**Kick-off: wearable pneumatic power arm**

We are a small machine shop that builds special equipment to order. Single customers, mostly for shows and workshop demonstrations, want a powered right-arm exoskeleton with an armoured fist that they can wear and really lift with. We expect two a year, each set up for its wearer, so moulds and press tools are out, and one machinist and one fitter do all the work.

**What it must do**
- Hold 5 kg in the fist at full reach, carried by the arm and not by the wearer.
- Pull up with at least 450 N on the forearm, 200 mm from the elbow, at mid travel.
- Raise the upper arm from hanging to 65° forward, and bend the elbow from 10° to 90°, the whole bend within 2 s.
- Swing 25° inward and outward, and stay out sideways at up to 45° without effort.
- Close the fist in about 1 s.
- Never turn a powered arm joint faster than 100°/s, even on the first stroke or when a load is dropped.

**Who wears it**
- Chest 190 to 240 mm deep; shoulder joint to elbow 270 to 310 mm; elbow to grip 280 to 330 mm; hand up to 85 mm wide.
- Nothing on the back may hang lower than 430 mm under the shoulder joint, so that he can sit.
- 14 kg at most, without the air source.

**Supply and surroundings**
- Indoors and dry. Air comes by hose from the customer's compressor, through a DN 7.2 quick coupling. The arm works at 0.8 MPa, and nothing in it may see more than 0.9 MPa.
- The controls run on 12 V, at most 7.5 W, for two hours on a charge.

**Safety**
- If air or current fails, or the wearer lets go of the controls, arm and fist must stand and keep their load.
- The free left hand must be able to stop the machine and let the arm down, without air or current.

**Design reasoning**

**What the shoulder and elbow must carry**

I start with 5 kg at full reach. With the upper arm at 75° the fist is about 0.61 m ahead of the shoulder: 49 N × 0.61 m = 30 N m. The arm's own weight adds an estimated 19 N m, so the shoulder must hold 49 N m. For a long-armed wearer both figures grow, to about 62 N m. The elbow's hard case is the pull: 450 N × 0.2 m = 90 N m, plus the forearm's weight.

Of the arm's joints, only shoulder flexion and elbow need power. Swivel and sideways lift can follow the wearer, if something locks the sideways angle. That saves two drives and their valves.

At 0.8 MPa a 40 mm cylinder pushes with 1,005 N. On a 70 mm crank at the shoulder its lever is 60.5 mm at 75°, which gives 61 N m; at -15° it is 28 mm. The travel uses 94 of the 100 mm stroke. One such cylinder at the elbow, on a 63 mm crank, gives 57 N m after a tenth lost in the seals, or 285 N at 200 mm. That fails. A single 63 mm bore would be strong enough, but it would stand to one side and twist the joint: 2.5 kN × 37 mm = 92 N m. So I hang two 40 mm cylinders, one each side of the arm's plate. Together they give 127 N m at mid travel, 114 after the seals, or 570 N at 200 mm. They use 97 mm of stroke.

**Hanging it on a person**

Webbing alone cannot hold an arm's moment. A 6 mm aluminium back plate carries two stiff hooks over the shoulders, and a 50 × 20 mm mast, from which a 15 mm beam reaches out over the right shoulder. A load at full reach pitches the frame with about 50 N m, which belt and upper back take as a couple of some 180 N. A strap under the left arm holds the left hook down. Each 6 mm hook is screwed along a 10 mm root in four settings; with 20 mm of knob travel that fits chests of 181 to 246 mm.

The sideways axis does not run through the wearer's own joint, because its pivot sits over his shoulder and not behind it. It lies 71 mm outside and 96 mm above, 119 mm away in all. Swivel and abduction run on hollow 20 mm pins in flanged bronze bushes. An 8 mm sprung bolt drops into a steel sector in 15° steps. An arm held out sideways puts 62 N m on it: at 45 mm radius that is 1.4 kN, or 28 MPa of shear, and about 1.8 kN with the arm at its longest.

**One machine, different arms**

The upper arm is two 12 mm plates in one plane, joined by a milled splice. The elbow plate slides 15 mm at a time through six settings and takes its cylinders, damper and stops with it. The shoulder cylinder stands on the splice's foot, which stays put. If I put its foot on the sliding plate, each step would lengthen the cylinder by 15 mm, and only 6 mm of stroke is spare. Four M6 screws lie in the row. At the longest setting the joint carries about 200 N m, so the outermost screw takes 200 × 30 / 2,250 = 2.7 kN from the moment alone. The forearm draws out the same way, between two 10 mm rails, and puts the grip 265 to 340 mm from the elbow axis.

Elbow and shoulder turn on ground 15 mm pins in 6002 bearings. The elbow's load hangs 70 mm inside the rails. At full pull one bearing sees about 1.3 kN of direct load and 1.3 kN from the twist, close to its static rating of about 2.85 kN. With the air squeezed to 0.9 MPa, these 2.6 kN become 2.9, past it. A push square to the forearm that drives the upper arm onto its stop would put about 2.5 kN of direct load and 0.8 kN of twist on one shoulder bearing, past that rating too, and nothing prevents it yet. Both joints need stronger bearings.

**Holding and letting go**

Brakes on every joint would add weight. Closed-centre valves trap the air instead, so arm and digits stand when current, air or the enabling switch goes. The price is springiness: when the fist drops 5 kg, the shoulder creeps up by an estimated 6 to 14°. Air alone would also let an empty cylinder run away. An oil damper therefore lies beside the cylinders at shoulder and elbow. At the elbow, 1,809 N / 20 N s/mm = 90 mm/s, which on 63 mm is 82°/s at mid travel. Near the straight arm its lever is only 31.5 mm, against the cylinders' 38.3: 1,809 × 38.3 / (20 × 31.5²) = 3.5 rad/s, or 200°/s. The throttled ports slow a first stroke, but not the air already in the cylinders when a heavy load is dropped.

Check valves lead the four arm lines into one drilled block and the digits' closing lines into another. A push-button valve on the left wall vents each block. When an outside load squeezes the trapped air, a relief valve on each block opens at 0.9 MPa; without it that air would have no way out. The stop button sits below them. A self-holding relay keeps the air off until the start button is pressed again.

**A fist with five small cylinders**

Five 16 mm cylinders lie round the forearm. Each finger's 161 N acts on a 19 mm crank: 3.1 N m. The 80° swing uses 24.4 of 25 mm of stroke, so a 20 mm crank would already run out. A coupling link curls each fingertip with its knuckle. With a bar 40 mm from the knuckles, four fingers press with up to about 300 N. A 0.25 mm orifice in each port slows the stroke to an estimated 0.7 s.

**Making two a year**

The main plates are laser-cut, then drilled: back plate, beams, cheeks, rails, rings and digit plates. Blocks with features on several sides are milled from 6061-T6, and the joint pins are turned from 42CrMo4 and ground. The hoods and the upper-arm housing are printed in PETG, and the closer-fitting gauntlet shells are sintered in PA12; neither needs tooling. The armour carries no arm load, so its walls can be thin: 1.8 mm in the barrel sleeve and 2 mm in the drum. Edges within the wearer's reach are tumbled or deburred on the mill.

Cylinders, dampers, valves, bearings, regulator, battery and fittings are bought. The digits use 4 mm tube and the arm 6 mm. Between back and upper arm the tubes hang in slack loops. Five lines run on under the elbow to the front ports; the other five and the grip's cable pass through two corrugated conduits.

The back unit is built first, then swivel and yoke, upper arm and rails. The gauntlet is built aside and bolted to the wrist ring on the rails, and tubes, forearm shell, housing and hoods come last. The back cover's screws go in from behind, so it comes off while the arm is worn. Changing the arm's length is a bench job with the air vented.

**Check against the brief**

- 5 kg at full reach: met at the shortest settings: 49 N m, against 61 to hold it and 55 to raise it after the seals' loss. Missed with both lengths at their longest, which ask about 62 N m: holding it then takes 0.82 MPa at the regulator, and the wearer must help to raise it.
- 450 N pull: met at the elbow, 570 N before the forearm's weight and about 525 N after it. With the upper arm hanging, the shoulder holds only 1,005 N × 47 mm = 47 N m, so such a load must hang close under it; further forward, the upper arm sinks back until it does. The pull is for hanging loads only: a push of that size would shove the wearer backward.
- Travel: met, -15 to 75° and 5 to 105°. Swivel: met, ±30°.
- Sideways to 45°: the machine locks up to 60°, but each step takes its elbow some 30 mm further from the wearer's shoulder, so his arm can follow only the first 15°. Missed when worn.
- Elbow bend in 2 s (estimate 1.7 s at full pressure), fist in 1 s: to be tested. The 100°/s limit: missed by the damper's sum near the straight arm.
- Fit: met for chest (181 to 246 mm), upper arm (268 to 343) and forearm (265 to 340). An 85 mm hand only just fits: the grip has 100 mm between its legs, but 86 under the thumb's panel.
- Lowest point on the back: met, 380 mm of the 430 allowed, at the regulator's drain.
- Mass: missed. The pieces add up to about 16.1 kg, 5.5 of it in harness and back unit.
- Air: missed. A DN 7.2 plug is fitted, and relief valves on the manifold and both release blocks open at 0.9 MPa. Alone, the arm's regulator would see whatever the compressor gives. So a second regulator, set to 0.85 MPa, goes with the arm and sits at the compressor's outlet, with a relief valve that is fully open at 0.9 MPa and passes all that this regulator can let through; the parts list still lacks both. But the digits' opening lines have no relief valve, those on the release blocks only begin to open at 0.9 MPa, and the throttled ports hold back the air of a cylinder that is squeezed hard, so that it can still pass 0.9 MPa.
- Power: met at the battery's nominal 12.8 V. The controller moves arm or fist, never both. With a coil of all seven valves on, it would be 0.6 A × 12.8 V = 7.7 W at the battery; two coils fewer save 2 × 0.048 A × 12.8 V = 1.2 W and leave 6.5 W. Its 19 Wh last 2.9 h. Straight off the 14.4 V charger the draw can reach 6.5 W × (14.4 / 12.8)² = 8.2 W, so the coil drivers must limit the current.
- Holding and left-hand release: provided for; leakage and sinking speed are to be tested.

One more weak spot: the swivel link runs 9 mm above the right hook. With both lengths at their longest and 5 kg in the worst pose, the frame may sag enough for the two to touch. The sag must be worked out before release, and the beam stiffened or the hook lowered to suit.

To be done next; none of it is in the model that follows yet, and all of it holds up its release:

1. The digits' opening lines need relief valves too, those on the release blocks must be fully open at 0.9 MPa, and the air squeezed in any cylinder must get past its throttled port before it reaches 0.9 MPa. Room and throttles must be worked out. The regulator and relief valve for the compressor's outlet must join the parts list.
2. A reducing valve must limit the elbow to a push the wearer can withstand, found by test; full pressure, which the 2 s bend needs too, takes a button held by his left hand. While it is not held, a load too heavy for the lower pressure must stand and not sink.
3. The shoulder needs a 50 mm cylinder: 1,571 N × 60.5 mm × 0.9 = 86 N m. Room and damper must be worked out.
4. The sideways pivot must move behind the shoulder, in line with the wearer's joint; link and yoke change too.
5. Shoulder and elbow need bearings rated for the loads above and for the 50 mm cylinder, and the elbow damper needs a longer lever near the straight arm.
6. Work out how far thinner plates can save the 2.1 kg, plus what 1 to 5 add; ask the buyer about the rest.
7. The coil drivers must limit the current, so that the draw stays within 7.5 W on the charger too.

design.py (build123d, millimetres) builds the pieces and their assembly, and ends with product, the parts list, where each made piece names the folder of its shop programs. Its other words: bodies: what moves as one, the first standing still; joins: how the copies of a body hold; joints: a tree, each at 0 in the pose drawn; stops: copies that meet at the end of a range; loops: pins that close a linkage; springs: their two ends; cables: drawn only; order: each copy with the way it comes from, and how far; show: about six seconds of the product at work; stands: false if it is held, hung or bolted down; mounted: what a wall, door or bench holds; yearly: how many are made in a year; spec: the ratings, loads, sizes and flows of such a product; drives: what moves each axis; tools: tool points with their payload. Part 1 of 6:

FILE: design.py
"""Wearable pneumatic power arm: a right-arm exoskeleton with an armoured fist, hung on two shoulder hooks and a hip belt."""

from math import acos, asin, atan2, cos, degrees, dist, radians, sin, sqrt
from typing import NamedTuple

from build123d import *


# ---------------------------------------------------------------- standard sizes

PIPE_THREAD = 9.73  # G1/8, ISO 228
PITCH = {3: 0.5, 4: 0.7, 5: 0.8, 6: 1, 8: 1.25, 10: 1.5, 12: 1.75, PIPE_THREAD: 0.907}
CLEAR = {3: 3.4, 4: 4.5, 5: 5.5, 6: 6.6, 8: 9}
SINK = 2.24  # ISO 10642 head over thread
CAP_HEAD = {3: (5.5, 2.5), 4: (7, 3), 5: (8.5, 4), 6: (10, 5), 8: (13, 6), 10: (16, 8), 12: (18, 10)}  # ISO 4762: head, key
BUTTON_HEAD = {3: (5.7, 2), 4: (7.6, 2.5), 5: (9.5, 3), 6: (10.5, 4)}  # ISO 7380: head, key
BEARING_BORE, BEARING_D, BEARING_W, BEARING_RACE = 15, 32, 9, 20.4  # 6002
BUSH_BORE, BUSH_D, BUSH_L, BUSH_FLANGE, BUSH_FLANGE_T = 20, 26, 15, 32, 3  # ISO 2795
INSERT_D, INSERT_L = 5, 6  # heat-set insert M4
CLINCH_HOLE = 5.4  # self-clinching nut M4
CONDUIT_D, CONDUIT_ROOT, CONDUIT_BORE, CONDUIT_PITCH = 28.5, 25.4, 23, 4.6  # AD 28.5
CONNECTOR_L, CONNECTOR_D, CONNECTOR_GRIP, CONNECTOR_BORE = 40, 34, 20, 21
CONNECTOR_SPIGOT, CONNECTOR_STUD, CONNECTOR_PILOT = 25, 8, 25.3
FINGER_TUBE, ARM_TUBE = 4, 6
ORIFICE = 0.25  # in each digit cylinder's two fittings: a stroke takes 0.7 s
SWIVEL_FITTING_H, SWIVEL_FITTING_REACH = 14, 21
RUN = 0.04  # a journal under its bore
PRESS = 0.03  # a reamed hole under its dowel
END_PLAY = 0.2
LEAD_IN = 0.5
DOWN, UP = (0, 0, -1), (0, 0, 1)
BASE, TOP = (Align.CENTER, Align.CENTER, Align.MIN), (Align.CENTER, Align.CENTER, Align.MAX)


class Bore(NamedTuple):
    """A hole from its mouth: drilled, flat-bottomed, tapped, reamed, bored, laser-cut or only sunk; a blind tapped one is drilled on by three pitches."""

    at: tuple
    d: float
    depth: float
    how: str = "drill"
    along: tuple = DOWN
    blind: bool = False
    sink: float = 0

    @property
    def drilled(self):
        return self.depth + (3 * PITCH[self.d] if self.blind and self.how == "tap" else 0)

    @property
    def core(self):
        return round(self.d - PITCH[self.d] + 0.001, 1)


def seat_for(at, d, depth, how="ream", along=DOWN, blind=False):
    """A fitting hole with its lead-in."""
    return Bore(at, d, depth, how, along, blind, d + 2 * LEAD_IN)


class RodEnd(NamedTuple):
    """ISO 12240-4, male."""

    ball_w: float
    eye_w: float
    head: float
    reach: float
    ball: float
    screwed_in: float
    nut: float


class AirCylinder(NamedTuple):
    """A round cylinder with a rear eye and a tapped rod; lengths run from the eye's centre, with the rod drawn in."""

    bore: float
    stroke: float
    barrel: float
    cap: float
    cap_length: float
    body: float
    nose: float
    nose_length: float
    rod: float
    thread: float
    closed: float

    @property
    def ports(self):
        return EYE_NECK + self.cap_length / 2, EYE_NECK + self.body + self.stroke - self.cap_length / 2

    @property
    def rod_tip(self):
        return self.closed - ROD_END[self.thread].reach + ROD_END[self.thread].screwed_in


class Damper(NamedTuple):
    """An oil damper between two flat eyes; lengths run from the eye on its tube, with the rod pushed in."""

    stroke: float
    rod_eye: float

    @property
    def closed(self):
        return self.stroke + DAMPER_DEAD + sum(DAMPER_NECKS)


# ---------------------------------------------------------------- plane geometry


def polar(radius, angle, centre=(0, 0)):
    return centre[0] + radius * cos(radians(angle)), centre[1] + radius * sin(radians(angle))


def bearing_of(a, b):
    return degrees(atan2(b[1] - a[1], b[0] - a[0]))


def meet(p, p_angle, q, q_angle):
    """Where the line through p crosses the line through q."""
    return polar(dist(p, q) * sin(radians(q_angle - bearing_of(p, q))) / sin(radians(q_angle - p_angle)), p_angle, p)


def elbow_of(a, a_length, b, b_length):
    """The point at these distances from a and b, on the right of the way from a to b."""
    span = dist(a, b)
    return polar(a_length, bearing_of(a, b) - degrees(acos((a_length**2 + span**2 - b_length**2) / (2 * a_length * span))), a)


def flat(point, angle=0, z=0):
    """A frame in the plane of a joint."""
    return Pos(*point, z) * Rot(0, 0, angle)


def facing(point, way, x_dir=None):
    """A frame whose z points that way."""
    return Plane(origin=point, x_dir=x_dir, z_dir=way).location


def spot(frame, *point):
    return (frame * Pos(*point)).position


def heading(frame, *way):
    return (spot(frame, *way) - frame.position).normalized()


# ---------------------------------------------------------------- axes and links

SHOULDER_HEIGHT = 490.6
SPINE_Y = 173  # the wearer's middle, from his right shoulder joint
SWIVEL_AT = (-38, 32, 79)
ABDUCTION_AT = (0, -71, 96)
YOKE_DROP = 60  # abduction axis to flexion axis
ELBOW_AT = (-35, -285)  # from the flexion axis, with the upper arm at its shortest: forward, up
GAUNTLET_AT = (0, 24, -70)  # the drum's axis from the elbow: forward, up, out
HAND_ROLL = 8.5
KNUCKLE_S, THUMB_S = 342, 320  # from the elbow, with the forearm at its shortest

ABDUCTION, ABDUCTION_RANGE = 12, (0, 60)  # the arm hangs on its stop at this lean, clear of the hip, and lifts from there
ELBOW, ELBOW_RANGE = 70, (5, 105)
KNUCKLE, KNUCKLE_RANGE = 78, (0, 80)
THUMB, THUMB_RANGE = 2, (0, 60)
SWIVEL_RANGE, FLEXION_RANGE = (-30, 30), (-15, 75)

BACK_X, BACK_T = -160, 6
BODY = Pos(0, 0, SHOULDER_HEIGHT)  # x forward, y to the wearer's left
BACK = BODY * facing((BACK_X, SPINE_Y, 0), (-1, 0, 0), (0, -1, 0))  # x to the wearer's right, y up, z rearward
SWIVEL = BODY * Pos(SWIVEL_AT)
GIMBAL = BODY * Pos(ABDUCTION_AT)
ARM = GIMBAL * Rot(-ABDUCTION, 0, 0) * Pos(0, 0, -YOKE_DROP) * Rot(90, 0, 0)  # x forward, y up, z outward
FORE = ARM * flat(ELBOW_AT, ELBOW - 90)  # x along the forearm
HAND_IN_FORE = Pos(GAUNTLET_AT) * Rot(-HAND_ROLL, 0, 0) * facing((0, 0, 0), (1, 0, 0), (0, 1, 0))
HAND = FORE * HAND_IN_FORE  # x up, y outward, z along the forearm

# ---------------------------------------------------------------- harness

HOOK_OFFSET, HOOK_W, HOOK_T, HOOK_R = 105, 35, 6, 62
HOOK_TOP, HOOK_FRONT, HOOK_END = 70, 84, -100  # low enough for the swivel link to turn over it when the frame gives under load
HOOK_PADDLE_W, HOOK_PADDLE_L, HOOK_PADDLE_R = 42, 50, 10
HOOK_VENTS, KNOB_Z = (-14, -31), -74
HOOK_BEND = (HOOK_FRONT - HOOK_T - HOOK_R, HOOK_TOP - HOOK_T - HOOK_R)  # its centre: x, z
# Each hook lies on a stouter root, which bears on the shoulder. Four settings and the knob's 20 mm fit chests 181 to 246 deep
ROOT_W, ROOT_T, ROOT_R, ROOT_FRONT, ROOT_TAIL, ROOT_BOLTS = 35, 10, 60, 14, -64, (-18, -52)
ROOT_TOP = HOOK_TOP - HOOK_T
ROOT_BEND = (BACK_X + ROOT_R, ROOT_TOP - ROOT_T - ROOT_R)
DEPTH_ROW = [2 - 15 * k for k in range(6)]
DEPTH_SCREWS, HOOK_TAIL = (DEPTH_ROW[0], DEPTH_ROW[2]), DEPTH_ROW[-1] - 10
ROOT_HOLES = [
    *[Bore((BACK_X - ROOT_T, 0, z), CLEAR[6], ROOT_T, along=(1, 0, 0)) for z in ROOT_BOLTS],
    *[Bore((x, 0, ROOT_TOP - ROOT_T), CLEAR[6], ROOT_T, along=UP, sink=6 * SINK) for x in DEPTH_SCREWS],
]
HOOK_HOLES = [
    *[Bore((x, 0, HOOK_TOP), 6, HOOK_T, "tap") for x in DEPTH_ROW],
    *[Bore((HOOK_FRONT, 0, z), 5, HOOK_T, along=(-1, 0, 0)) for z in HOOK_VENTS],
    Bore((HOOK_FRONT, 0, KNOB_Z), 6, HOOK_T, "tap", (-1, 0, 0)),
]
KNOB_D, KNOB_H, KNOB_HUB_D, KNOB_HUB_H, KNOB_STUD, KNOB_STANDS = 32, 21, 12, 10, 50, (26, 20)
LOCK_NUT_H = 13.8
CHEST_PAD_D, CHEST_PAD_T, CHEST_PAD_EDGE, CUSHION_T = 40, 13, 1, 5
CHEST_PAD_HOLE = Bore((0, 0, CHEST_PAD_T), 6, 7, "tap", blind=True)
FOAM_T, SHOULDER_PAD_W = 10, 40  # pads
BACK_PAD = (170, 336, -174)  # wide, high, middle
# Belt and upper back take the 50 N m of a load at full reach as a couple of 180 N; the strap under the left arm holds that hook down
BELT_W, BELT_T, BELT_Z, BUCKLE = 50, 2, -314, (9, 64, 58)
BELT_HALF, BELT_R = [(-100, 140), (-10, 140), (50, 80)], 70  # round the waist: forward, from the spine
SIDE_STRAP_W, SIDE_STRAP_T, SIDE_STRAP_Z = 25, 1.5, (-75, -108)  # at the hook, at the back plate
SIDE_STRAP, SIDE_STRAP_R, SIDE_STRAP_DIP = [(HOOK_FRONT - HOOK_T / 2, 157), (-70, 157)], 25, (70, -10)  # it drops under the armpit between these x
WEBBING_SLOT, WEBBING_PLAY, PADDLE_BAR, EAR_BAR = 6, 6, 5.5, 10  # a slot's width and spare length, and the metal outside it

# ---------------------------------------------------------------- back unit: all of it

BACK_W, BACK_TOP, BACK_LOW, BACK_YOKE_W, BACK_YOKE_LOW = 204, ROOT_BEND[1], -348, 250, -132
# The plate's two sides carry the arm's pitch down to the belt, so the big window between them narrows toward the mast
BACK_BIG_WINDOW, BACK_WAIST_R = [(5, -125, 25), (-50, -220, 16), (40, -220, 16)], 16  # the window's corners: x, y, radius
BACK_WINDOWS = [(-47, -276, 66, 62), (-34, -322, 40, 16), (40, -290, 66, 58), (40, -334, 72, 12), (40, -249, 72, 10)]  # x, y, wide, high
MAST_X, MAST_W, MAST_T, MAST_LOW = 40, 50, 20, -72
MAST_BOLTS = [(x, y) for x in (-16, 16) for y in (-16, -60)]
MAST_TOP_BOLTS = (-14, 14)
MAST_LIGHTENING_D, MAST_LIGHTENING = 25, (-38, 10, 45, 80)
COVER_TOP, COVER_DEEP, COVER_WALL, COVER_GRIP = -92, 82, 2, 6.5
COVER_BOSSES = [(-93, COVER_TOP - 9), (93, COVER_TOP - 9), (-46, BACK_LOW + 9), (93, BACK_LOW + 9)]
COMB_SPAN, COMB_H, COMB_T, COMB_FOOT_T = (-84, 72), 78, 5, 3  # it fills a notch in the cover, which so lifts off past the tubes
COMB_BOLTS, COMB_GUSSETS = [(x, COVER_TOP + 10) for x in (-44, 44)], (-60, 26)
MANIFOLD_L, MANIFOLD_W, MANIFOLD_H, MANIFOLD_Y = 150, 60, 18, -168
GALLERY_PITCH, GALLERY_D, GALLERY_Z = 16, 8.8, 8
STATION_PITCH = 17
STATIONS = [57 - STATION_PITCH * k for k in range(7)]  # five digit valves, then elbow and shoulder
# Each of the arm's four lines runs over a check valve into the release block, and each digit's shutting line into the fist's. A hand valve vents each block, and a relief valve guards it.
RELEASE_AT, RELEASE_L, RELEASE_W, RELEASE_H, RELEASE_Z, CHECK_L = (-47, -36), 72, 28, 24, 8, 24
RELEASE_PORTS = [23 - STATION_PITCH * k for k in range(4)]
RELEASE_RELIEF = (sum(RELEASE_PORTS[2:]) / 2, -RELEASE_W / 2, RELEASE_Z)  # its relief valve looks down, away from the wearer's neck
RELEASE_FEET = [(-19, 9), (15, -9)]
RELEASE_HOLES = [*[Bore((x, 0, RELEASE_H), 5, RELEASE_H - RELEASE_Z) for x in RELEASE_PORTS], *[Bore((*at, 0), 4, 8, "tap", UP, True) for at in RELEASE_FEET]]
RELEASE_WAYS = [
    Bore((RELEASE_L / 2, 0, RELEASE_Z), GALLERY_D, RELEASE_L - 6, along=(-1, 0, 0), blind=True),
    Bore((RELEASE_L / 2, 0, RELEASE_Z), PIPE_THREAD, 8, "tap", (-1, 0, 0)),
    *[Bore((x, 0, RELEASE_H), PIPE_THREAD, 8, "tap", blind=True) for x in RELEASE_PORTS],
    Bore(RELEASE_RELIEF, PIPE_THREAD, 8, "tap", (0, 1, 0), True),
]
FIST_BLOCK_AT, FIST_BLOCK_L, FIST_BLOCK_SPAN, FIST_BLOCK_H, FIST_BLOCK_FEET = (STATIONS[2], -58), 86, (-13, 7), 18, [(8.5, -8.5), (25.5, -8.5)]
FIST_PORTS, FIST_ELBOW_DIP = [x - FIST_BLOCK_AT[0] for x in STATIONS[:5]], 35
SMALL_CHECK_L, SMALL_TEE_H, SMALL_TEE_REACH = 14, 10, 15
FIST_BLOCK_HOLES = [*[Bore((*at, FIST_BLOCK_H), CLEAR[4], FIST_BLOCK_H) for at in FIST_BLOCK_FEET], *[Bore((x, 0, FIST_BLOCK_H), 5, 7, "tap", blind=True) for x in FIST_PORTS]]
FIST_BLOCK_WAYS = [
    Bore((-FIST_BLOCK_L / 2, 0, RELEASE_Z), GALLERY_D, FIST_BLOCK_L - 6, along=(1, 0, 0), blind=True),
    Bore((-FIST_BLOCK_L / 2, 0, RELEASE_Z), PIPE_THREAD, 8, "tap", (1, 0, 0)),
    Bore((FIST_BLOCK_L / 2, 0, RELEASE_Z), PIPE_THREAD, 8, "tap", (-1, 0, 0)),  # for its relief valve
]
RELEASE_LINES = [(x, RELEASE_Z + 2) for x in (RELEASE_AT[0] + RELEASE_L / 2 + SWIVEL_FITTING_H, FIST_BLOCK_AT[0] - FIST_BLOCK_L / 2 - SWIVEL_FITTING_H)]
OPENING_Z, CLOSING_Z, ARM_LINE_Z, GRIP_CABLE_D, GRIP_CABLE_AT = 72, 62, RELEASE_H + CHECK_L + SWIVEL_FITTING_H, 4.5, (66, 56)
COMB_WAYS = [  # x, z, diameter
    *[(x, z, FINGER_TUBE) for x in STATIONS[:5] for z in (OPENING_Z, CLOSING_Z)],
    *[(RELEASE_AT[0] + x, ARM_LINE_Z, ARM_TUBE) for x in RELEASE_PORTS],
    *[(*line, ARM_TUBE) for line in RELEASE_LINES],
    (*GRIP_CABLE_AT, GRIP_CABLE_D),
]
SENSOR_X, SENSOR_H, VALVE_BOLT_Y = -62, 24, 25
MANIFOLD_FEET = [(x, y) for x in (-68, 68) for y in (-VALVE_BOLT_Y, VALVE_BOLT_Y)]
MANIFOLD_HOLES = [
    *[Bore((x, k * GALLERY_PITCH, MANIFOLD_H), 4, MANIFOLD_H - GALLERY_Z) for x in STATIONS for k in (-1, 0, 1)],
    *[Bore((x, k * VALVE_BOLT_Y, MANIFOLD_H), 3, 7, "tap", blind=True) for x in STATIONS for k in (-1, 1)],
    Bore((SENSOR_X, 0, MANIFOLD_H), 5, 7, "tap", blind=True),
    *[Bore((x, y, 0), 4, 8, "tap", UP, True) for x, y in MANIFOLD_FEET],
    *[Bore((end * MANIFOLD_L / 2, k * GALLERY_PITCH, GALLERY_Z), PIPE_THREAD, 8, "tap", (-end, 0, 0), True) for end in (-1, 1) for k in (-1, 0, 1)],
]
# An exhaust each side, pressure in the middle; each is drilled from both ends
GALLERIES = [Bore((end * MANIFOLD_L / 2, k * GALLERY_PITCH, GALLERY_Z), GALLERY_D, MANIFOLD_L / 2 + 2, along=(-end, 0, 0)) for end in (-1, 1) for k in (-1, 0, 1)]
VALVE_W, VALVE_L, VALVE_H, COIL_L, VALVE_PORT_Y = 15, 58, 25, 32, 9
REGULATOR_AT, REGULATOR_SIZE, GAUGE_D, REGULATOR_KNOB_D = (-79, -318), 40, 36, 26
COUPLING_ROOM = 30  # round the DN 7.2 plug, which stands 25 out of the cover
REGULATOR_FEET = (-13, 13)
DUMP_L, DUMP_COIL = 36, 40
BOARD_AT, BOARD_W, BOARD_H, BOARD_T, BOARD_Z = (40, -290), 100, 80, 1.6, 25
BOARD_HOLES = [(x * (BOARD_W / 2 - 4), y * (BOARD_H / 2 - 4)) for x in (-1, 1) for y in (-1, 1)]
BOARD_COIL_PLUGS = [(36 - 12 * k, 28) for k in range(len(STATIONS))]  # each for both coils of a valve
BOARD_PLUGS = {"dump": (-43, 15), "sensor": (-43, 2), "stop": (-43, -11), "switch": (-43, -23), "start": (-29, -33), "battery": (-15, -33), "charger": (-4, -33), "grip": (43, 2)}
CONTROLLER_AT = (22, -14.5)
BATTERY = (74, 70, 19)  # four 18650 cells with their protection board
CLAMP_T, CLAMP_W, CLAMP_EAR = 2.4, 24, 12
CLAMP_FEET = [x * (BATTERY[0] / 2 + CLAMP_T + CLAMP_EAR / 2) for x in (-1, 1)]
STOP_AT, START_AT, VENTS_AT = (-236, 54), (-276, 58), [(-196, 32), (-196, 62)]  # on the cover's left wall, for the left hand: y, z; the arm's release, then the fist's
STOP_DEEP, START_DEEP, SWITCH_DEEP, STOP_WALL, BUTTON_THREAD = 34, 26, 17, 4, 16
VENT_THREAD, VENT_BODY, VENT_DEEP, VENT_PORT, VENT_GUARD_D, VENT_GUARD_H = 12, 16, 28, (12, -20), 22, 12  # its port: out from the axis, in from the wall
SOCKET_AT, SWITCH_AT, SOCKET_DEEP = (0, 64), (-23, 64), 13  # in the bottom wall: x, z
BACK_HOLES = [
    *[Bore((x, y, -BACK_T), CLEAR[6], BACK_T, along=UP, sink=6 * SINK) for x in (-HOOK_OFFSET, HOOK_OFFSET) for y in ROOT_BOLTS],
    *[Bore((MAST_X + x, y, -BACK_T), CLEAR[6], BACK_T, along=UP, sink=6 * SINK) for x, y in MAST_BOLTS],
    *[Bore((x, y, -BACK_T), CLEAR[4], BACK_T, along=UP, sink=4 * SINK) for x, y in [
        *[(x, MANIFOLD_Y + y) for x, y in MANIFOLD_FEET], *[(REGULATOR_AT[0] + x, REGULATOR_AT[1]) for x in REGULATOR_FEET],
        *[(RELEASE_AT[0] + x, RELEASE_AT[1] + y) for x, y in RELEASE_FEET]]],
    *[Bore((BOARD_AT[0] + x, BOARD_AT[1] + y, 0), 3, BACK_T, "tap") for x, y in BOARD_HOLES],
    *[Bore((BOARD_AT[0] + x, BOARD_AT[1], 0), 4, BACK_T, "tap") for x in CLAMP_FEET],
    *[Bore((*at, 0), 4, BACK_T, "tap") for at in (*COMB_BOLTS, *COVER_BOSSES)],
]

# ---------------------------------------------------------------- shoulder

LINK_T, LINK_R = 34, 42
LINK_BEVEL, LINK_BEVEL_SPAN = 4, (-80, 140)  # round both rims of its head
LINK_FRONT, LINK_REAR, LINK_NOSE = -22, -58, 20  # its arm from the swivel axis, and past the abduction axis
LINK_REACH = ABDUCTION_AT[1] - SWIVEL_AT[1]
LINK_LIGHTENING = [*[(*polar(26.5, angle), 18) for angle in range(50, 311, 52)], (-42, -47, 20), (-44, -23, 18), (-25, -34, 14), (-40, -2, 12)]  # x, y, diameter
SWIVEL_PLATE_R, SWIVEL_PLATE_T = 38, 2
# Each pin is drawn up against steel, the swivel's washer or the abduction's sector, and a set screw on its flat keeps it from turning
SPIGOT_D, THRUST_T, PIN_FLAT, PIN_FLAT_L, SET_SCREW_L, SWIVEL_PLAY = 16, 2, 7, 8, 10, 0.4
# A DIN 2093 B 40 disc spring presses the abduction's flanges with 2000 N and takes out their play
SPRING_D, SPRING_BORE, SPRING_T, SPRING_FREE = 40, 20.4, 1.5, 2.65
SPRING_FITTED, SPRING_WASHER_D, SPRING_WASHER_T = SPRING_FREE - 0.6, 28, 2
# The abduction is set by hand: a sprung bolt on the yoke drops into a hole of a sector on the link. 62 N m at full reach put 1400 N on it
SECTOR_T, SECTOR_BOLTS, SECTOR_WINDOWS = 4, (24, 43), [polar(28, angle) for angle in (116, 150)]
SECTOR_FACE = SWIVEL_AT[0] + LINK_FRONT + SECTOR_T
LOCK_R, LOCK_STEP, LOCK_D, LOCK_PLAY, LOCK_STROKE, LOCK_BORE, LOCK_GUIDE, LOCK_STEM = 45, 15, 8, 0.1, 6, 14, 14, 55
LOCK_SPRING_D, LOCK_SPRING_WIRE, LOCK_SPRING_TURNS, LOCK_SPRING_FREE, LOCK_SPRING_FITTED = 12.5, 1, 5.5, 24, 18  # 9 N, and 18 N pulled
LOCK_KNOB_D, LOCK_KNOB_H, LOCK_STUD = 20, 18, 16  # DIN 319 C20, M5
LOCK_FLOOR = LOCK_GUIDE + LOCK_SPRING_FITTED  # from the sector
LOCK_END = LOCK_FLOOR - LOCK_STROKE + LOCK_STEM
LOCK_SPAN, LOCK_RIB, LOCK_FLANGE_T = (SECTOR_FACE + 1, SECTOR_FACE + LOCK_FLOOR + 5), 20, 5
LOCK_PLACES = [polar(LOCK_R, 180 - ABDUCTION - angle) for angle in range(ABDUCTION_RANGE[0], ABDUCTION_RANGE[1] + 1, LOCK_STEP)]
REST_DROP = 38  # the inner cheek comes down on a buffer this far under the axis
REST_SQUEEZE = 2  # degrees more, and the yoke's tongue takes over
SWIVEL_STOP_R, SWIVEL_STOP_D, SWIVEL_STOP_L, SWIVEL_SLOT, STOP_SUNK = 24, 10, 35, 10.6, 20
REAR_HOOD_BOLTS = [(x, y) for x in (-50, -32) for y in (-70, -86)]
LINK_HOLES = [
    seat_for((0, 0, LINK_T), BUSH_D, LINK_T, "bore"),
    seat_for((0, 0, 0), BUSH_D, 1, "sink", UP),
    seat_for((SWIVEL_STOP_R, 0, LINK_T), SWIVEL_STOP_D - PRESS, STOP_SUNK + 1, blind=True),
    *[Bore((x, y, LINK_T), 5, 12, "tap", blind=True) for x, y in REAR_HOOD_BOLTS],
    Bore((LINK_FRONT, LINK_REACH, LINK_T / 2), SPIGOT_D, LINK_FRONT - LINK_REAR, "ream", (-1, 0, 0), sink=SPIGOT_D + LEAD_IN),
    *[Bore((LINK_FRONT, LINK_REACH + y, LINK_T / 2), 5, 10, "tap", (-1, 0, 0), True) for y in SECTOR_BOLTS],
    *[Bore((x, y, LINK_T), d, LINK_T) for x, y, d in LINK_LIGHTENING],
]
LINK_SET_HOLE = Bore(((LINK_FRONT + LINK_REAR) / 2, LINK_REACH, LINK_T), 6, LINK_T / 2 - PIN_FLAT, "tap")
BOOM_T, BOOM_HEAD_R, BOOM_THREAD_R, BOOM_Z = 15, 38, 22, LINK_T + BUSH_FLANGE_T + THRUST_T  # the shoulder beam over the link
MAST_TOP = SWIVEL_AT[2] + BOOM_Z
BOOM_FOOT = (BACK_X - MAST_T / 2 - SWIVEL_AT[0], SPINE_Y - MAST_X - SWIVEL_AT[1])
BOOM_WAIST = (-117, -6, -60)  # the rear hood swings in here
BOOM_FOOT_R = 12.5
BOOM_HOLES = [
    Bore((0, 0, 0), SPIGOT_D, BOOM_T, "ream", UP, sink=SPIGOT_D + LEAD_IN),
    *[Bore((BOOM_FOOT[0], BOOM_FOOT[1] + y, 0), CLEAR[8], BOOM_T, along=UP) for y in MAST_TOP_BOLTS],
    Bore((0, -BOOM_HEAD_R, BOOM_T / 2), CLEAR[6], BOOM_HEAD_R - BOOM_THREAD_R, along=(0, 1, 0), blind=True),
    Bore((0, -BOOM_THREAD_R, BOOM_T / 2), 6, BOOM_THREAD_R - PIN_FLAT, "tap", (0, 1, 0)),
]
MAST_HOLES = [
    *[Bore((0, y, MAST_T), MAST_LIGHTENING_D, MAST_T) for y in MAST_LIGHTENING],
    *[Bore((x, y, 0), 6, MAST_T, "tap", UP) for x, y in MAST_BOLTS],
    *[Bore((FIST_BLOCK_AT[0] - MAST_X + x, FIST_BLOCK_AT[1] + y, MAST_T), 4, 9, "tap", blind=True) for x, y in FIST_BLOCK_FEET],
    *[Bore((x, MAST_TOP, MAST_T / 2), 8, 18, "tap", (0, -1, 0), True) for x in MAST_TOP_BOLTS],
]
GIMBAL_HEAD_D, GIMBAL_HEAD_T, GIMBAL_CAP_T, GIMBAL_BORE = 30, 5, 6, 12

YOKE_REAR, YOKE_FRONT = SECTOR_FACE + BUSH_FLANGE_T, 15
YOKE_LOW, YOKE_HIGH, YOKE_W, TONGUE_L = 32, 83, 40, 19
YOKE_BOLTS = [(x, y) for x in (-35, 5) for y in (41, 77.5)]
YOKE_DOWELS = [(-15, y) for y in (41, 77.5)]
LOCK_BOLTS, CHEEK_WINDOWS = YOKE_BOLTS[:2], [(-35, 10, 22), (-3, 59, 22), (20, 24, 12)]  # the rear pair holds the lock too
HOOD_BOLTS = (-25, -5)
YOKE_HOLES = [
    seat_for((YOKE_FRONT, YOKE_DROP, 0), BUSH_D, YOKE_FRONT - YOKE_REAR, "bore", (-1, 0, 0)),
    seat_for((YOKE_REAR, YOKE_DROP, 0), BUSH_D, 1, "sink", (1, 0, 0)),
    *[Bore((x, y, YOKE_W / 2), CLEAR[5], YOKE_W) for x, y in YOKE_BOLTS],
    *[seat_for((x, y, YOKE_W / 2), 5 - PRESS, YOKE_W) for x, y in YOKE_DOWELS],
    *[Bore((x, YOKE_HIGH, 0), 4, YOKE_HIGH - YOKE_DROP - BUSH_D / 2 + 0.5, "tap", (0, -1, 0)) for x in HOOD_BOLTS],
]

ARMOUR_T, ARMOUR_BEVEL, ARMOUR_FOLD = 11, 4, 5
HOOD_PROFILE = [(-92, -87), (-92, 27), (-54, 63), (47, 24)]  # from the abduction axis: inward, up
HOOD_REAR, HOOD_L, HOOD_CORNERS, HOOD_SEAM = -52, 122, [(25, 25), (25, 25)], 23.5
HOOD_POCKETS, HOOD_SKIN, HOOD_RIM = [(27, 107), (7, 43)], 3, 5  # inside the side plate and the slope, from each one's lower edge
SEAM_DEPTH = 0.6  # of the V-grooves between the armour's panels
REAR_HOOD_AT, REAR_HOOD_LEAN, REAR_HOOD_W = (0, -95, 98), 8, 110
REAR_HOOD_PROFILE = [(-197, -165), (-197, 0), (-142, 49), (-62, 50)]  # forward, up
REAR_HOOD_CORNERS = [(25, 18), (65, 0)]
REAR_HOOD_RELIEF, REAR_HOOD_RELIEF_H = 5.5, 60  # inside its lower end, where the elbow's fittings swing back on a long upper arm
UNION_AT, UNION_D, UNION_LEG, UNION_EAR_T = (2, -78, -99), 12, 20, 3  # the elbow union under the hood
UNION_EAR = (UNION_AT[0] + 11, UNION_AT[2] + 28)


BEAM_T, HUB_R, PLATE_T, BEARING_LIP_D = 12, 20, 10, 26
RAIL_GAP = 14
CYLINDER_Z, EYE_R, EYE_W, EYE_NECK = 39, 13, 16, 15
OUTER_Z, INNER_Z = 37, 29  # the elbow cylinders; the inner one lies close to the beam, away from the wearer
SHIM_D, SHIM_T = 21, 0.5  # DIN 988, chosen from 0.1 to 1 to suit the plates, so that each pair of bearings runs free
ROD_END = {10: RodEnd(14, 10.5, 28, 48, 19.05, 18, 5), 12: RodEnd(16, 12, 32, 54, 22.23, 22, 6)}
SHOULDER_CYLINDER = AirCylinder(40, 100, 41.6, 42, 22, 70, 24, 4, 16, 10, 220)
ELBOW_CYLINDER = AirCylinder(40, 100, 41.6, 44, 24, 76, 26, 4, 16, 12, 233)
PORT_FLAT = 2
HORN_AT, HORN_R, HORN_SEAT = (-125, -12), 17, 14
SHOULDER_CRANK, SHOULDER_CRANK_ANGLE = 70, 230
EXTENSION_STOP_R, EXTENSION_STOP_ANGLE = 55, 208
ELBOW_CRANK, ELBOW_CRANK_ANGLE = 63, 223  # from the forearm's axis
SHOULDER_PIN = polar(SHOULDER_CRANK, SHOULDER_CRANK_ANGLE)
ELBOW_PIN = polar(ELBOW_CRANK, ELBOW_CRANK_ANGLE)
SPACER_D, BUFFER_D = 16, 22
STRUT_ANGLE, NECK_ANGLE = 87, 242  # the beams' front edges, from the elbow and from the shoulder
SHOULDER_STOP = polar(44, NECK_ANGLE + degrees(asin((HUB_R + BUFFER_D / 2) / 44)) + FLEXION_RANGE[1])
SHOULDER_STOPS = [polar(EXTENSION_STOP_R, EXTENSION_STOP_ANGLE), SHOULDER_STOP]
ELBOW_STOP = polar(55, STRUT_ANGLE - degrees(asin((HUB_R + BUFFER_D / 2) / 55)) - (ELBOW_RANGE[1] - 90))
BACKSTOP_R, BACKSTOP_ANGLE = 40, 230  # it keeps the elbow from overstretching
ELBOW_STOPS = [polar(BACKSTOP_R, BACKSTOP_ANGLE), ELBOW_STOP]
# An oil damper on each driven joint sets its speed, whatever air the chambers hold. The shoulder's lies inside the beam and hangs on the extension stop's screw;
# the elbow's lies between the two cylinders and shares their crank
DAMPER_D, DAMPER_ROD, DAMPER_PORT, DAMPER_DEAD, DAMPER_NECKS = 19, 8, 2, 35, (14, 31)
DAMPER_EYE, DAMPER_EYE_W, DAMPER_EYE_WALL, DAMPER_BUSH_L = 12, 5, 3.5, 5.5
SHOULDER_DAMPER, ELBOW_DAMPER = Damper(80, DAMPER_EYE), Damper(100, SPACER_D)
SHOULDER_ANCHOR, ELBOW_ANCHOR = (-54, -198), (-138, -70)
SHOULDER_DAMPER_Z, ELBOW_DAMPER_Z = (DAMPER_BUSH_L - YOKE_W) / 2, (BEAM_T - DAMPER_BUSH_L) / 2
ANCHOR_PLATE_T, ANCHOR_BOLTS = 6, [(-118, -46), (-92, -64)]
ELBOW_BEAM_WINDOWS = [[(-100, -88, 6), (-79, -144, 6), (-69, -88, 6)], [(-50, -238, 7), (-34, -254, 7), (-32, -238, 7)], [(-108, -67, 6), (-95, -45, 6), (-103, -35, 6)]]
CUFF_AT, CUFF_R, CUFF_WALL, CUFF_H, CUFF_WRAP = (-22, -153, -84), 52, 5, 52, (55, 255)
# The abduction's axis lies above the wearer's own, so the cuff rides up a slot in the beam as he lifts the arm sideways
CUFF_TRAVEL, CUFF_SLOT, RUNNER_D, RUNNER_FLANGE, RUNNER_FLANGE_T = 60, 9.3, 9, 15, 2
CUFF_BOLTS = [CUFF_AT[1] + y for y in (-14, 14)]
RUNNER_OUT = BEAM_T / 2 + END_PLAY
STRAP_W, STRAP_T, LINER_T = 25, 1.5, 5
HOUSING_BOLTS = [(-29, -185), (-29, -208)]
GUARD_BOLT, GUARD_LUG_R = (-75, -64), 5
# The upper arm draws out as the forearm does. Six settings put the elbow's axis 268 to 343 from the wearer's shoulder joint; as drawn it is pushed right in.
# The elbow beam slides down behind the beam, with both elbow cylinders and their damper on it. A splice on the beam laps it and takes three screws through its row
# of holes; the shoulder damper's screw is a fourth. The shoulder cylinder stands on the splice's foot, so no setting changes a stroke or a stop
UPPER_ARM_STEP, UPPER_ARM_SETTINGS = 15, 6
BEAM_FRONT, BEAM_REAR, BEAM_END, BEAM_GAP, BEAM_CORNER, BEAM_NECK_R = -2, -45, -212, 0.5, 6, 36
LENGTH_BOLTS = [(SHOULDER_ANCHOR[0], SHOULDER_ANCHOR[1] + UPPER_ARM_STEP * k) for k in (-1, 2, 3)]
LENGTH_ROW = sorted({(x, y + UPPER_ARM_STEP * k) for x, y in (*LENGTH_BOLTS, SHOULDER_ANCHOR) for k in range(UPPER_ARM_SETTINGS)})
SPLICE_T, SPLICE_EDGE, SPLICE_BOLTS, BRACKET_BOLTS = 8.5, 8, [(-36.5, -153), (-36.5, -203), (-11, -195)], [(-20, -185), (-20, -205)]
SPLICE_OUT, SPLICE_FRONT, SPLICE_LOW, SPLICE_RIB, SPLICE_RIB_R, SPLICE_ROOT_R = BEAM_T / 2 + SPLICE_T, 2, -223, (-202, -212), 4.5, 1.5
FOOT_W, FOOT_T, FOOT_R, FOOT_HOLLOW, FOOT_ROOT_R, FOOT_EYE_T = 15, 12, 12, 6.5, 4, 9.5  # it passes in front of the cylinder and over the outer rail
FOOT_SEAT, FOOT_PIN_HEAD, FOOT_PIN_HEAD_T, ELBOW_PIN_HEAD_T = 14, 16, 1.5, 3
# The wearer's elbow lies on a padded sheet close to the inner rail, 46 from the gauntlet's axis. Behind the elbow it steps out over rod and crank
PIN_HEAD_D, PIN_HEAD_T, PIN_CAP_T = 20, 4, 4
GUARD_FRAME = flat(ELBOW_AT, ELBOW_CRANK_ANGLE + sum(ELBOW_RANGE) / 2 - 270)  # its bends lie along the chord of the crank's travel
ELBOW_GUARD = [(50, 10), (50, 56), (32, 76), (-80, 76), (-80, -32), (-54, -66), (4, -66)]
ELBOW_GUARD_T, ELBOW_GUARD_R, ELBOW_GUARD_BEND, ELBOW_GUARD_STEP, ELBOW_GUARD_BOLTS = 3, 4, -6, 28, [(4, 62), (21, 62)]
ELBOW_GUARD_Z = -RAIL_GAP / 2 - PLATE_T - PIN_CAP_T  # it leans on the elbow pin's cap
ELBOW_GUARD_HOLES = [Bore((*at, ELBOW_GUARD_Z - ELBOW_GUARD_T), CLEAR[4], ELBOW_GUARD_T, along=UP, sink=4 * SINK) for at in ELBOW_GUARD_BOLTS]
ELBOW_PAD, ELBOW_PAD_R, ELBOW_PAD_SLOPE = [(48, 12), (48, 54), (-40, 54), (-40, -63), (3, -63)], 10, 36
CLIP_BOLTS, CLIP_Z, LOOM_CLIP_T = [(-141, -54), (-153, -58)], BEAM_T / 2 + ANCHOR_PLATE_T, 6  # the tubes' hold on the upper arm
CLIP_WAYS = [(-152, -84, 11.8), (-151, -101, 13.4)]  # x, y, diameter
ANCHOR_PLATE_HOLES = [
    *[Bore((*at, ANCHOR_PLATE_T), CLEAR[6], ANCHOR_PLATE_T, sink=6 * SINK) for at in (*ANCHOR_BOLTS, ELBOW_ANCHOR)],
    *[Bore((*at, ANCHOR_PLATE_T), 4, ANCHOR_PLATE_T, "tap") for at in CLIP_BOLTS],
]
BEAM_HOLES = [
    seat_for((0, 0, BEAM_T / 2), BEARING_BORE, BEAM_T),
    *[Bore((*at, BEAM_T / 2), CLEAR[4], BEAM_T) for at in (*BRACKET_BOLTS, GUARD_BOLT)],
    *[Bore((*at, -BEAM_T / 2), CLEAR[6], BEAM_T, along=UP, sink=6 * SINK) for at in SPLICE_BOLTS],
]
ELBOW_BEAM_HOLES = [
    seat_for((*ELBOW_AT, BEAM_T / 2), BEARING_BORE, BEAM_T),
    seat_for((*HORN_AT, BEAM_T / 2), HORN_SEAT, BEAM_T),
    *[Bore((*at, -BEAM_T / 2), CLEAR[6], BEAM_T, along=UP, sink=6 * SINK) for at in LENGTH_ROW],
    *[Bore((*at, BEAM_T / 2), 6, BEAM_T, "tap") for at in ANCHOR_BOLTS],
    *[Bore(tuple(spot(GUARD_FRAME, *at, BEAM_T / 2)), 4, BEAM_T, "tap") for at in ELBOW_GUARD_BOLTS],
]
SPACERS = {  # outside, bore, length
    "Shoulder bearing spacer": (19.5, 15.1, (YOKE_W - BEAM_T) / 2 + PLATE_T - BEARING_W - SHIM_T),
    "Elbow bearing spacer": (19.5, 15.1, (RAIL_GAP - BEAM_T) / 2 + PLATE_T - BEARING_W - SHIM_T),
    "Horn spacer": (SPACER_D, 12.1, OUTER_Z - EYE_W / 2 - END_PLAY - BEAM_T / 2),
    "Inner horn spacer": (SPACER_D, 12.1, INNER_Z - EYE_W / 2 - END_PLAY - BEAM_T / 2),
    "Elbow crank spacer": (20, 12.2, (RAIL_GAP + BEAM_T) / 2 - DAMPER_BUSH_L),
    "Outer crank spacer": (SPACER_D, 12.2, OUTER_Z - ROD_END[12].ball_w / 2 - PLATE_T - RAIL_GAP / 2),
    "Inner crank spacer": (SPACER_D, 12.2, INNER_Z - ROD_END[12].ball_w / 2 - PLATE_T - RAIL_GAP / 2),
    "Elbow stop spacer": (SPACER_D, CLEAR[6], RAIL_GAP),
    "Shoulder stop spacer": (SPACER_D, CLEAR[6], YOKE_W),
    "Extension stop spacer": (SPACER_D, CLEAR[6], YOKE_W - DAMPER_BUSH_L),
    "Rest spacer": (SPACER_D, CLEAR[6], 15),
    "Damper spacer": (18, CLEAR[6], (YOKE_W - BEAM_T) / 2 - DAMPER_BUSH_L),  # it stands round a countersink
    "Guard spacer": (14, CLEAR[4], -ELBOW_GUARD_Z - BEAM_T / 2),
}
JOURNALS = {  # the dampers' eyes run on these
    "Damper bush": (DAMPER_EYE, 6.1, DAMPER_BUSH_L),
    "Crank bush": (SPACER_D, 12.1, (RAIL_GAP - BEAM_T) / 2 + DAMPER_BUSH_L),
}

HOUSING_OUT, HOUSING_IN, HOUSING_WALL, HOUSING_FRONT, HOUSING_FRONT_WALL = 71, -1, 3, 9, 6
HOUSING_HIGH, HOUSING_LOW = -113, -211
HOUSING_SIDE = [(HOUSING_FRONT, HOUSING_HIGH), (-8, HOUSING_HIGH), (-64, -50), (-110, -58), (-86, -79), (-70, -85), (-63, -98), (-66, -115), (-92, -119), (-105, -140),
                (-104, -196), (-125, -201), (-121, -230), (-102, -230), (-79, -235), (-23, -216), (HOUSING_FRONT, HOUSING_LOW)]
HOUSING_BITE, HOUSING_FLUTE, FLUTE_W = HOUSING_SIDE[5:8], ((-65, -76), (-45, -100)), 8  # the round bite behind the slanted guard, and the flute along it
HOUSING_PANEL, PANEL_RISE = [(-43, -167), (-70, -141), (-86, -150), (-83, -215), (-42, -201)], 2.5
HOUSING_SEAM = (HOUSING_SIDE[10], HOUSING_SIDE[13])  # before the rear ear
HOUSING_PORT, HOUSING_FRAME = (-174, 34), (-170, 34, 58, 52)  # up, out; the groove round it: up, out, high, wide
BRACKET_T, BRACKET_R, BRACKET_WEB, BRACKET_TAIL, BRACKET_MARGIN = 2, 2, -8, -36, 6
BRACKET_HOLES = [Bore((*at, z), CLINCH_HOLE, BRACKET_T, along=way)
                 for inner, outer in zip(BRACKET_BOLTS, HOUSING_BOLTS) for at, z, way in ((inner, SPLICE_OUT, UP), (outer, HOUSING_OUT - HOUSING_WALL, DOWN))]
GUARD_POST_D, GUARD_POST_L = 8, HOUSING_OUT - HOUSING_WALL - BEAM_T / 2

# ---------------------------------------------------------------- forearm

WRIST_S, RING_T = 112, 8
# The gauntlet's block is a tongue that draws out between the rails. Six settings put the grip 265 to 340 from the elbow's axis, so that the wearer's elbow
# lies on it; as drawn it is pushed right in. The tubes' loop under the elbow and the lower conduit have the length for it
FOREARM_STEP, FOREARM_SETTINGS = 15, 6
RAIL_H, RAIL_LOW, RAIL_ROWS, BLOCK_EDGE = 48, -38, (-4, -30), 8
RAIL_BOLTS = [(WRIST_S - BLOCK_EDGE - FOREARM_STEP * k, y) for y, count in zip(RAIL_ROWS, (1, 3)) for k in range(count)]
BLOCK_ROWS = sorted({(x - FOREARM_STEP * k, y) for x, y in RAIL_BOLTS for k in range(FOREARM_SETTINGS)})
RAIL_WINDOW, RAIL_HOLLOW = [(38, -1, 14), (83, -7, 10), (85, 23, 10)], (32, RAIL_LOW - 150, -150)
BLOCK_BOLTS = [GAUNTLET_AT[1] + y for y in (-16, 0, 16)]
BLOCK_HOLES = [
    *[Bore((x, y, RAIL_GAP / 2), CLEAR[6], RAIL_GAP) for x, y in BLOCK_ROWS],
    *[Bore((x + FOREARM_STEP / 2, sum(RAIL_ROWS) / 2, RAIL_GAP / 2), 10, RAIL_GAP) for x, y in BLOCK_ROWS[:-2] if y == RAIL_ROWS[0]],
    *[Bore((WRIST_S, y, 0), 6, 14, "tap", (-1, 0, 0), True) for y in BLOCK_BOLTS],
]
SHELL_SECTIONS = [(-60, -70, 40, 65, 4), (-10, -72, 40, 65, 4), (56, -58, 52, 63, 8), (100, -47, 52, 50, 10), (134, -38, 54, 28, 10)]  # along, bottom, top, out, facet
SHELL_WALL, SHELL_OPEN, SHELL_SIDE = 3, 56, 61.5  # behind SHELL_OPEN only the side wall stands: beam and cylinders swing there
SHELL_TAIL = [(-44, 36), (-38, -25), (-58, -48), (-56, -66), (-30, -72)]
SHELL_TOP_BOLTS, SHELL_SIDE_BOLT = (62, 96), (-10, -24)
TIE_AT, TIE_WAY, TIE_HOLE = (85, 61, 36), (1, 0, -0.35), 4.8  # the tie's foot is pushed into the shell
SHELL_NOTCH = (78, 30, 48)  # where the front lines come up: to, out from and to
SHELL_NOSE_EDGE = RAIL_GAP / 2 + 1  # the nose's inner edge lets the rail block slide out
PIPES = [((-30, 14, 91), (116, 28, 42), 25, 22), ((-28, -56, 89), (100, -30, 36), 20, 13)]  # rear, front, radius at each
PIPE_NECK, PIPE_SEAMS = 25, [(44, 100), (36,)]  # from each one's rear end
PIPE_CUFF = (0, 1.2)  # the lower pipe steps down at its seam
PIPE_RIB_ANGLE, PIPE_RIB_W, PIPE_RIB_H = 30, 9, 1.2  # along the upper pipe, from its outer side toward its top

SHELL_RIB, SHELL_RIB_D = (-38, -29), 6  # from here to the side screw
TRIM_SCREWS = [(65, 52), (85, 45)]  # two small screws in the shell's top: along, out

# ---------------------------------------------------------------- gauntlet

BARREL_CIRCLE, BARREL_PITCH = 68, 23
BARREL_ANGLES = [90 + BARREL_PITCH * (k - 2.5) for k in range(5)]  # from the top: thumb, then index to little finger
DIGITS = ["thumb", "index", "middle", "ring", "little"]
BAR_D, BAR_L, FRONT_BAR_L, BAR_CIRCLE, BAR_ANGLES = 12, 92, 84, 61, (152, 215, 285, 348)
BAR_PLACES = [polar(BAR_CIRCLE, a) for a in BAR_ANGLES]
NOSE_S = WRIST_S + RING_T + BAR_L
PALM_S, PALM_T, PALM_R = NOSE_S + RING_T + FRONT_BAR_L, 6, 67
WRIST_R, NOSE_RING_R, RING_BORE_R, CUFF_RING_R = 80, 77.5, 52, 46
SMALL_BORE, SMALL_STROKE, SMALL_BARREL, SMALL_CAP, SMALL_CAP_L, SMALL_L = 16, 25, 17.3, 18.3, 11, 74
SMALL_NOSE, SMALL_NOSE_L, SMALL_ROD, SMALL_ROD_OUT, SMALL_FLAT = 10, 14, 5, 28, 8.5
PORT_S = NOSE_S - SMALL_CAP_L / 2
FITTING_D, FITTING_H, COLLAR_H = 9.8, 14.5, 2.2
BARB_H, BARB_REACH, BARB_TURN = 5, 9, 135
CLEVIS_BACK, CLEVIS_PIN, CLEVIS_W = 18, 20, 10  # DIN 71752 G5 x 10
CLIP_T, CLIP_BARB = 0.5, 0.4
TUBE_WAY_R = 58
HAND_GUARD_T, HAND_GUARD_L, HAND_GUARD_WRAP = 2, 86, (15, 138)
SHELL_SCREW_ANGLES = (195, 250, 320)  # on the inner side
SLEEVE_R, SLEEVE_WALL, COLLAR_R, COLLAR_END, BARREL_SLOT = 78, 1.8, 86, 148, 12
DRUM_R, DRUM_REAR, DRUM_FRONT, DRUM_WALL, DRUM_LIP, DRUM_LIP_R = 85, 197, 290, 2, 7, 73.5
FERRULE_CIRCLE, FERRULE_D, FERRULE_HEAD, FERRULE_HEAD_T, FERRULE_BORE = 80, 5.6, 7, 3.5, 4.2
DRUM_PORT_S, DRUM_PORT_R, DRUM_SEAMS = 243, 88, (266, 281)
DRUM_EYELETS = [(-22, 250), (176, 276)]  # where the thumb's and the little finger's lines come out: angle, along
FIST_WALL, FIST_CUT = 2.4, (36, 52, 313)  # the inner side is cut back for the thumb and for what the hand holds: y from and to, along
FIST_SECTIONS = [(DRUM_FRONT, 76, 76, 76, 76, 2), (333, 76, 71, 73, 69, 2.5)]  # along, out, in, top, bottom, fullness
FIST_RIDGE, FIST_CREASES = 295, (320, 326)
FIST_SCREW_R, FIST_SCREW_S, DRUM_SCREW_R, DRUM_SCREW_S = 71, PALM_S + PALM_T / 2, DRUM_R - 1, NOSE_S + RING_T / 2  # where the heads bear
GRIP_AT, GRIP_D, GRIP_ENDS, GRIP_LEG, GRIP_BORE, GRIP_SWITCH_L = (-8, 265), 26, (-53, 47), 6, 14, 7  # 100 between its legs
ENABLE_AT = (-8, 300)  # under the palm: up, round the bar. The fingers have the bare bar
POD_LOW, POD_HIGH, POD_IN, POD_S = 33, 49, -49.5, 272  # the thumb's panel, above the index finger and clear of the palm
POD_X, POD_BOLT, POD_WELL, POD_KEYS = (POD_LOW + POD_HIGH) / 2, -30, 13, [(-26.5, 3), (-41.5, 5)]  # arm rocker and fist rocker, each in a well: y, depth
HEEL_X, HEEL_W, HEEL_BOLTS, HEEL_GRIP = -55.5, 11, (-23, 0), 8  # a bar lies on this heel and on the thumb
PALM_PAD, RUBBER_T = (72, 56, -14), 2  # high, wide, middle

# Digits
SEGMENT_L, SEGMENT_R, TIP_L, FINGER_GAP, THUMB_GAP, SIDE_T, SIDE_PLAY = 50, 9.5, 36, 16, 9.5, 2, 0.3
PIN_D, COUPLER_PIN_D, CLEVIS_PIN_D, PIVOT_PLAY = 4, 3, 5, 0.1
FINGER_CRANK, THUMB_CRANK, HORN_EYE_R, THUMB_TILT = 19, 24, 4.5, 2
FINGER_HORN = polar(FINGER_CRANK, 90 + KNUCKLE_RANGE[1] / 2)  # with the hand open
THUMB_HORN = polar(THUMB_CRANK, 48)
FINGER_LINK_L, THUMB_LINK_L, LINK_BAR_T = 79.6, 62, 5
COUPLER_ROOT, COUPLER_TIP, COUPLER_T, COUPLER_EYE_R, COUPLER_SLOT = polar(10, 35), polar(9, -60), 3, 3.5, 3.5
COUPLER_L = round(dist(COUPLER_ROOT, (SEGMENT_L + COUPLER_TIP[0], COUPLER_TIP[1])), 1)
CORE_FROM, CORE_TO, CORE_SCREWS = 15.5, 36.5, [(20, 0), (32, 0)]
THUMB_KNEE, THUMB_R, THUMB_SCREWS = -30, 7, [(0, -16), (0, -30)]
THUMB_TIP = (-60, 22, 6.5)  # it bends toward the fingers: along, across, radius
POST_R, POST_SLOT_FROM, POST_BOLTS, THUMB_POST_BOLTS = 9, 3, (-5, 5), (-4, 4)
PAD_L, PAD_W = 16, 9
POST_BACK, THUMB_POST_BACK = PALM_S + PALM_T - KNUCKLE_S, PALM_S + PALM_T - THUMB_S
POST_W, THUMB_POST_W = FINGER_GAP - SIDE_PLAY, THUMB_GAP - SIDE_PLAY
POST_HOLES = [
    Bore((0, 0, POST_W / 2), PIN_D + PIVOT_PLAY, POST_W, "ream"),
    Bore((*COUPLER_ROOT, POST_W / 2), COUPLER_PIN_D - PRESS, POST_W, "ream"),
    *[Bore((POST_BACK, y, 0), 4, 9, "tap", (1, 0, 0), True) for y in POST_BOLTS],
]
THUMB_POST_HOLES = [
    Bore((0, 0, THUMB_POST_W / 2), PIN_D + PIVOT_PLAY, THUMB_POST_W, "ream"),
    *[Bore((THUMB_POST_BACK, y, 0), 3, 7, "tap", (1, 0, 0), True) for y in THUMB_POST_BOLTS],
]
FINGER_PINS, THUMB_PINS = [(0, 0), (SEGMENT_L, 0)], [(0, 0)]  # pressed in, with post or tip between the plates
CRANK_CLIP_BORE, CRANK_CLIP_D, CRANK_CLIP_T, CRANK_TAIL, CRANK_PLAY = 3.2, 7.3, 0.6, 1.1, 0.1  # DIN 6799: the cranks' pins slip in, and come out again
LINK_SPACER_D, LINK_SPACER_L, THUMB_SPACER_L = 7, 5, 2
HEEL_H, HEEL_L = THUMB_S + THUMB_R - PALM_S - PALM_T, HEEL_BOLTS[1] - HEEL_BOLTS[0] + HEEL_W


def side_holes(pins, horn, screws):
    return [*[Bore((*at, SIDE_T), PIN_D - PRESS, SIDE_T, "ream") for at in pins], Bore((*horn, SIDE_T), PIN_D + PIVOT_PLAY, SIDE_T, "ream"), *[Bore((*at, SIDE_T), 2.4, SIDE_T) for at in screws]]


FINGER_PLATE_HOLES, THUMB_PLATE_HOLES = side_holes(FINGER_PINS, FINGER_HORN, CORE_SCREWS), side_holes(THUMB_PINS, THUMB_HORN, THUMB_SCREWS)


def link_holes(length):
    return [Bore((x, 0, LINK_BAR_T / 2), d + PIVOT_PLAY, LINK_BAR_T, "ream") for x, d in ((0, CLEVIS_PIN_D), (length, PIN_D))]


FINGERTIP_HOLES = [Bore((*at, POST_W / 2), d, POST_W, "ream") for at, d in (((0, 0), PIN_D + PIVOT_PLAY), (COUPLER_TIP, COUPLER_PIN_D - 0.05))]
COUPLER_HOLES = [Bore((x, 0, COUPLER_T / 2), COUPLER_PIN_D + PIVOT_PLAY, COUPLER_T, "ream") for x in (0, COUPLER_L)]


def digit_frame(angle, tilt, crank, along):
    """A digit's pivot in the gauntlet: x forward, y toward its push rod, z along its pins."""
    return facing((*polar(-crank, 90 + tilt, polar(BARREL_CIRCLE, angle)), along), (*polar(1, 180 + tilt), 0), UP)


THUMB_FRAME = digit_frame(BARREL_ANGLES[0], THUMB_TILT, THUMB_CRANK, THUMB_S)
FINGER_FRAMES = [digit_frame(angle, 0, FINGER_CRANK, KNUCKLE_S) for angle in BARREL_ANGLES[1:]]
GRIP_BOLTS = [*[(HEEL_X, y) for y in HEEL_BOLTS], (POD_X, POD_BOLT)]
BLOCK_PLACES = [tuple(spot(HAND_IN_FORE.inverse(), WRIST_S, y, 0))[:2] for y in BLOCK_BOLTS]
POST_PLACES = [tuple(spot(frame, 0, y, 0))[:2] for frame in FINGER_FRAMES for y in POST_BOLTS]
THUMB_POST_PLACES = [tuple(spot(THUMB_FRAME, 0, y, 0))[:2] for y in THUMB_POST_BOLTS]


def rim_holes(radius, thickness):
    return [Bore((*polar(radius, a), thickness / 2), 3, 7, "tap", (*polar(-1, a), 0), True) for a in SHELL_SCREW_ANGLES]


WRIST_HOLES = [*[Bore((*at, RING_T), CLEAR[5], RING_T) for at in BAR_PLACES], *[Bore((*at, RING_T), CLEAR[6], RING_T) for at in BLOCK_PLACES]]
NOSE_RING_HOLES = [
    *[Bore((*at, RING_T), CLEAR[5], RING_T) for at in BAR_PLACES],
    *[Bore((*polar(BARREL_CIRCLE, a), RING_T), SMALL_NOSE + 0.2, RING_T) for a in BARREL_ANGLES],
    *[Bore((*polar(TUBE_WAY_R, a + BARREL_PITCH / 2), RING_T), 6, RING_T) for a in BARREL_ANGLES],
    *rim_holes(NOSE_RING_R, RING_T),
]
PALM_HOLES = [
    *[Bore((*at, PALM_T), CLEAR[5], PALM_T) for at in BAR_PLACES],
    *[Bore((*at, PALM_T), CLEAR[4], PALM_T) for at in (*POST_PLACES, *GRIP_BOLTS)],
    *[Bore((*at, PALM_T), CLEAR[3], PALM_T) for at in THUMB_POST_PLACES],
    *rim_holes(PALM_R, PALM_T),
]

# The conduits' middle lines between their connectors
UPPER_CONDUIT = [(76, -171, 40), (99, -157, 70), (100, -139, 104), (76, -128, 127), (32, -126, 137), (-18, -132, 139), (-62, -152, 138), (-87, -186, 135)]
CONDUIT_BEND = (-0.35, -0.9, -0.25)  # its way where it begins to bend with the elbow
LOWER_CONDUIT = [(-99, -96, 103), (-108, -143, 97), (-82, -183, 86), (-26, -208, 68), (48, -216, 44), (116, -206, 12), (176, -186, -24), (226, -146, -48)]
HOUSING_CONNECTOR = facing((HOUSING_FRONT, *HOUSING_PORT), (1, 0, 0), (0, 0, 1))
PIPE_CONNECTORS = [facing(rear, Vector(rear) - Vector(front), (Vector(rear) - Vector(front)).cross(Vector(0, 1, 2)).cross(Vector(rear) - Vector(front))) for rear, front, _, _ in PIPES]
DRUM_CONNECTOR = facing((-DRUM_PORT_R, 0, DRUM_PORT_S), (-1, 0, 0), (0, 1, 0))
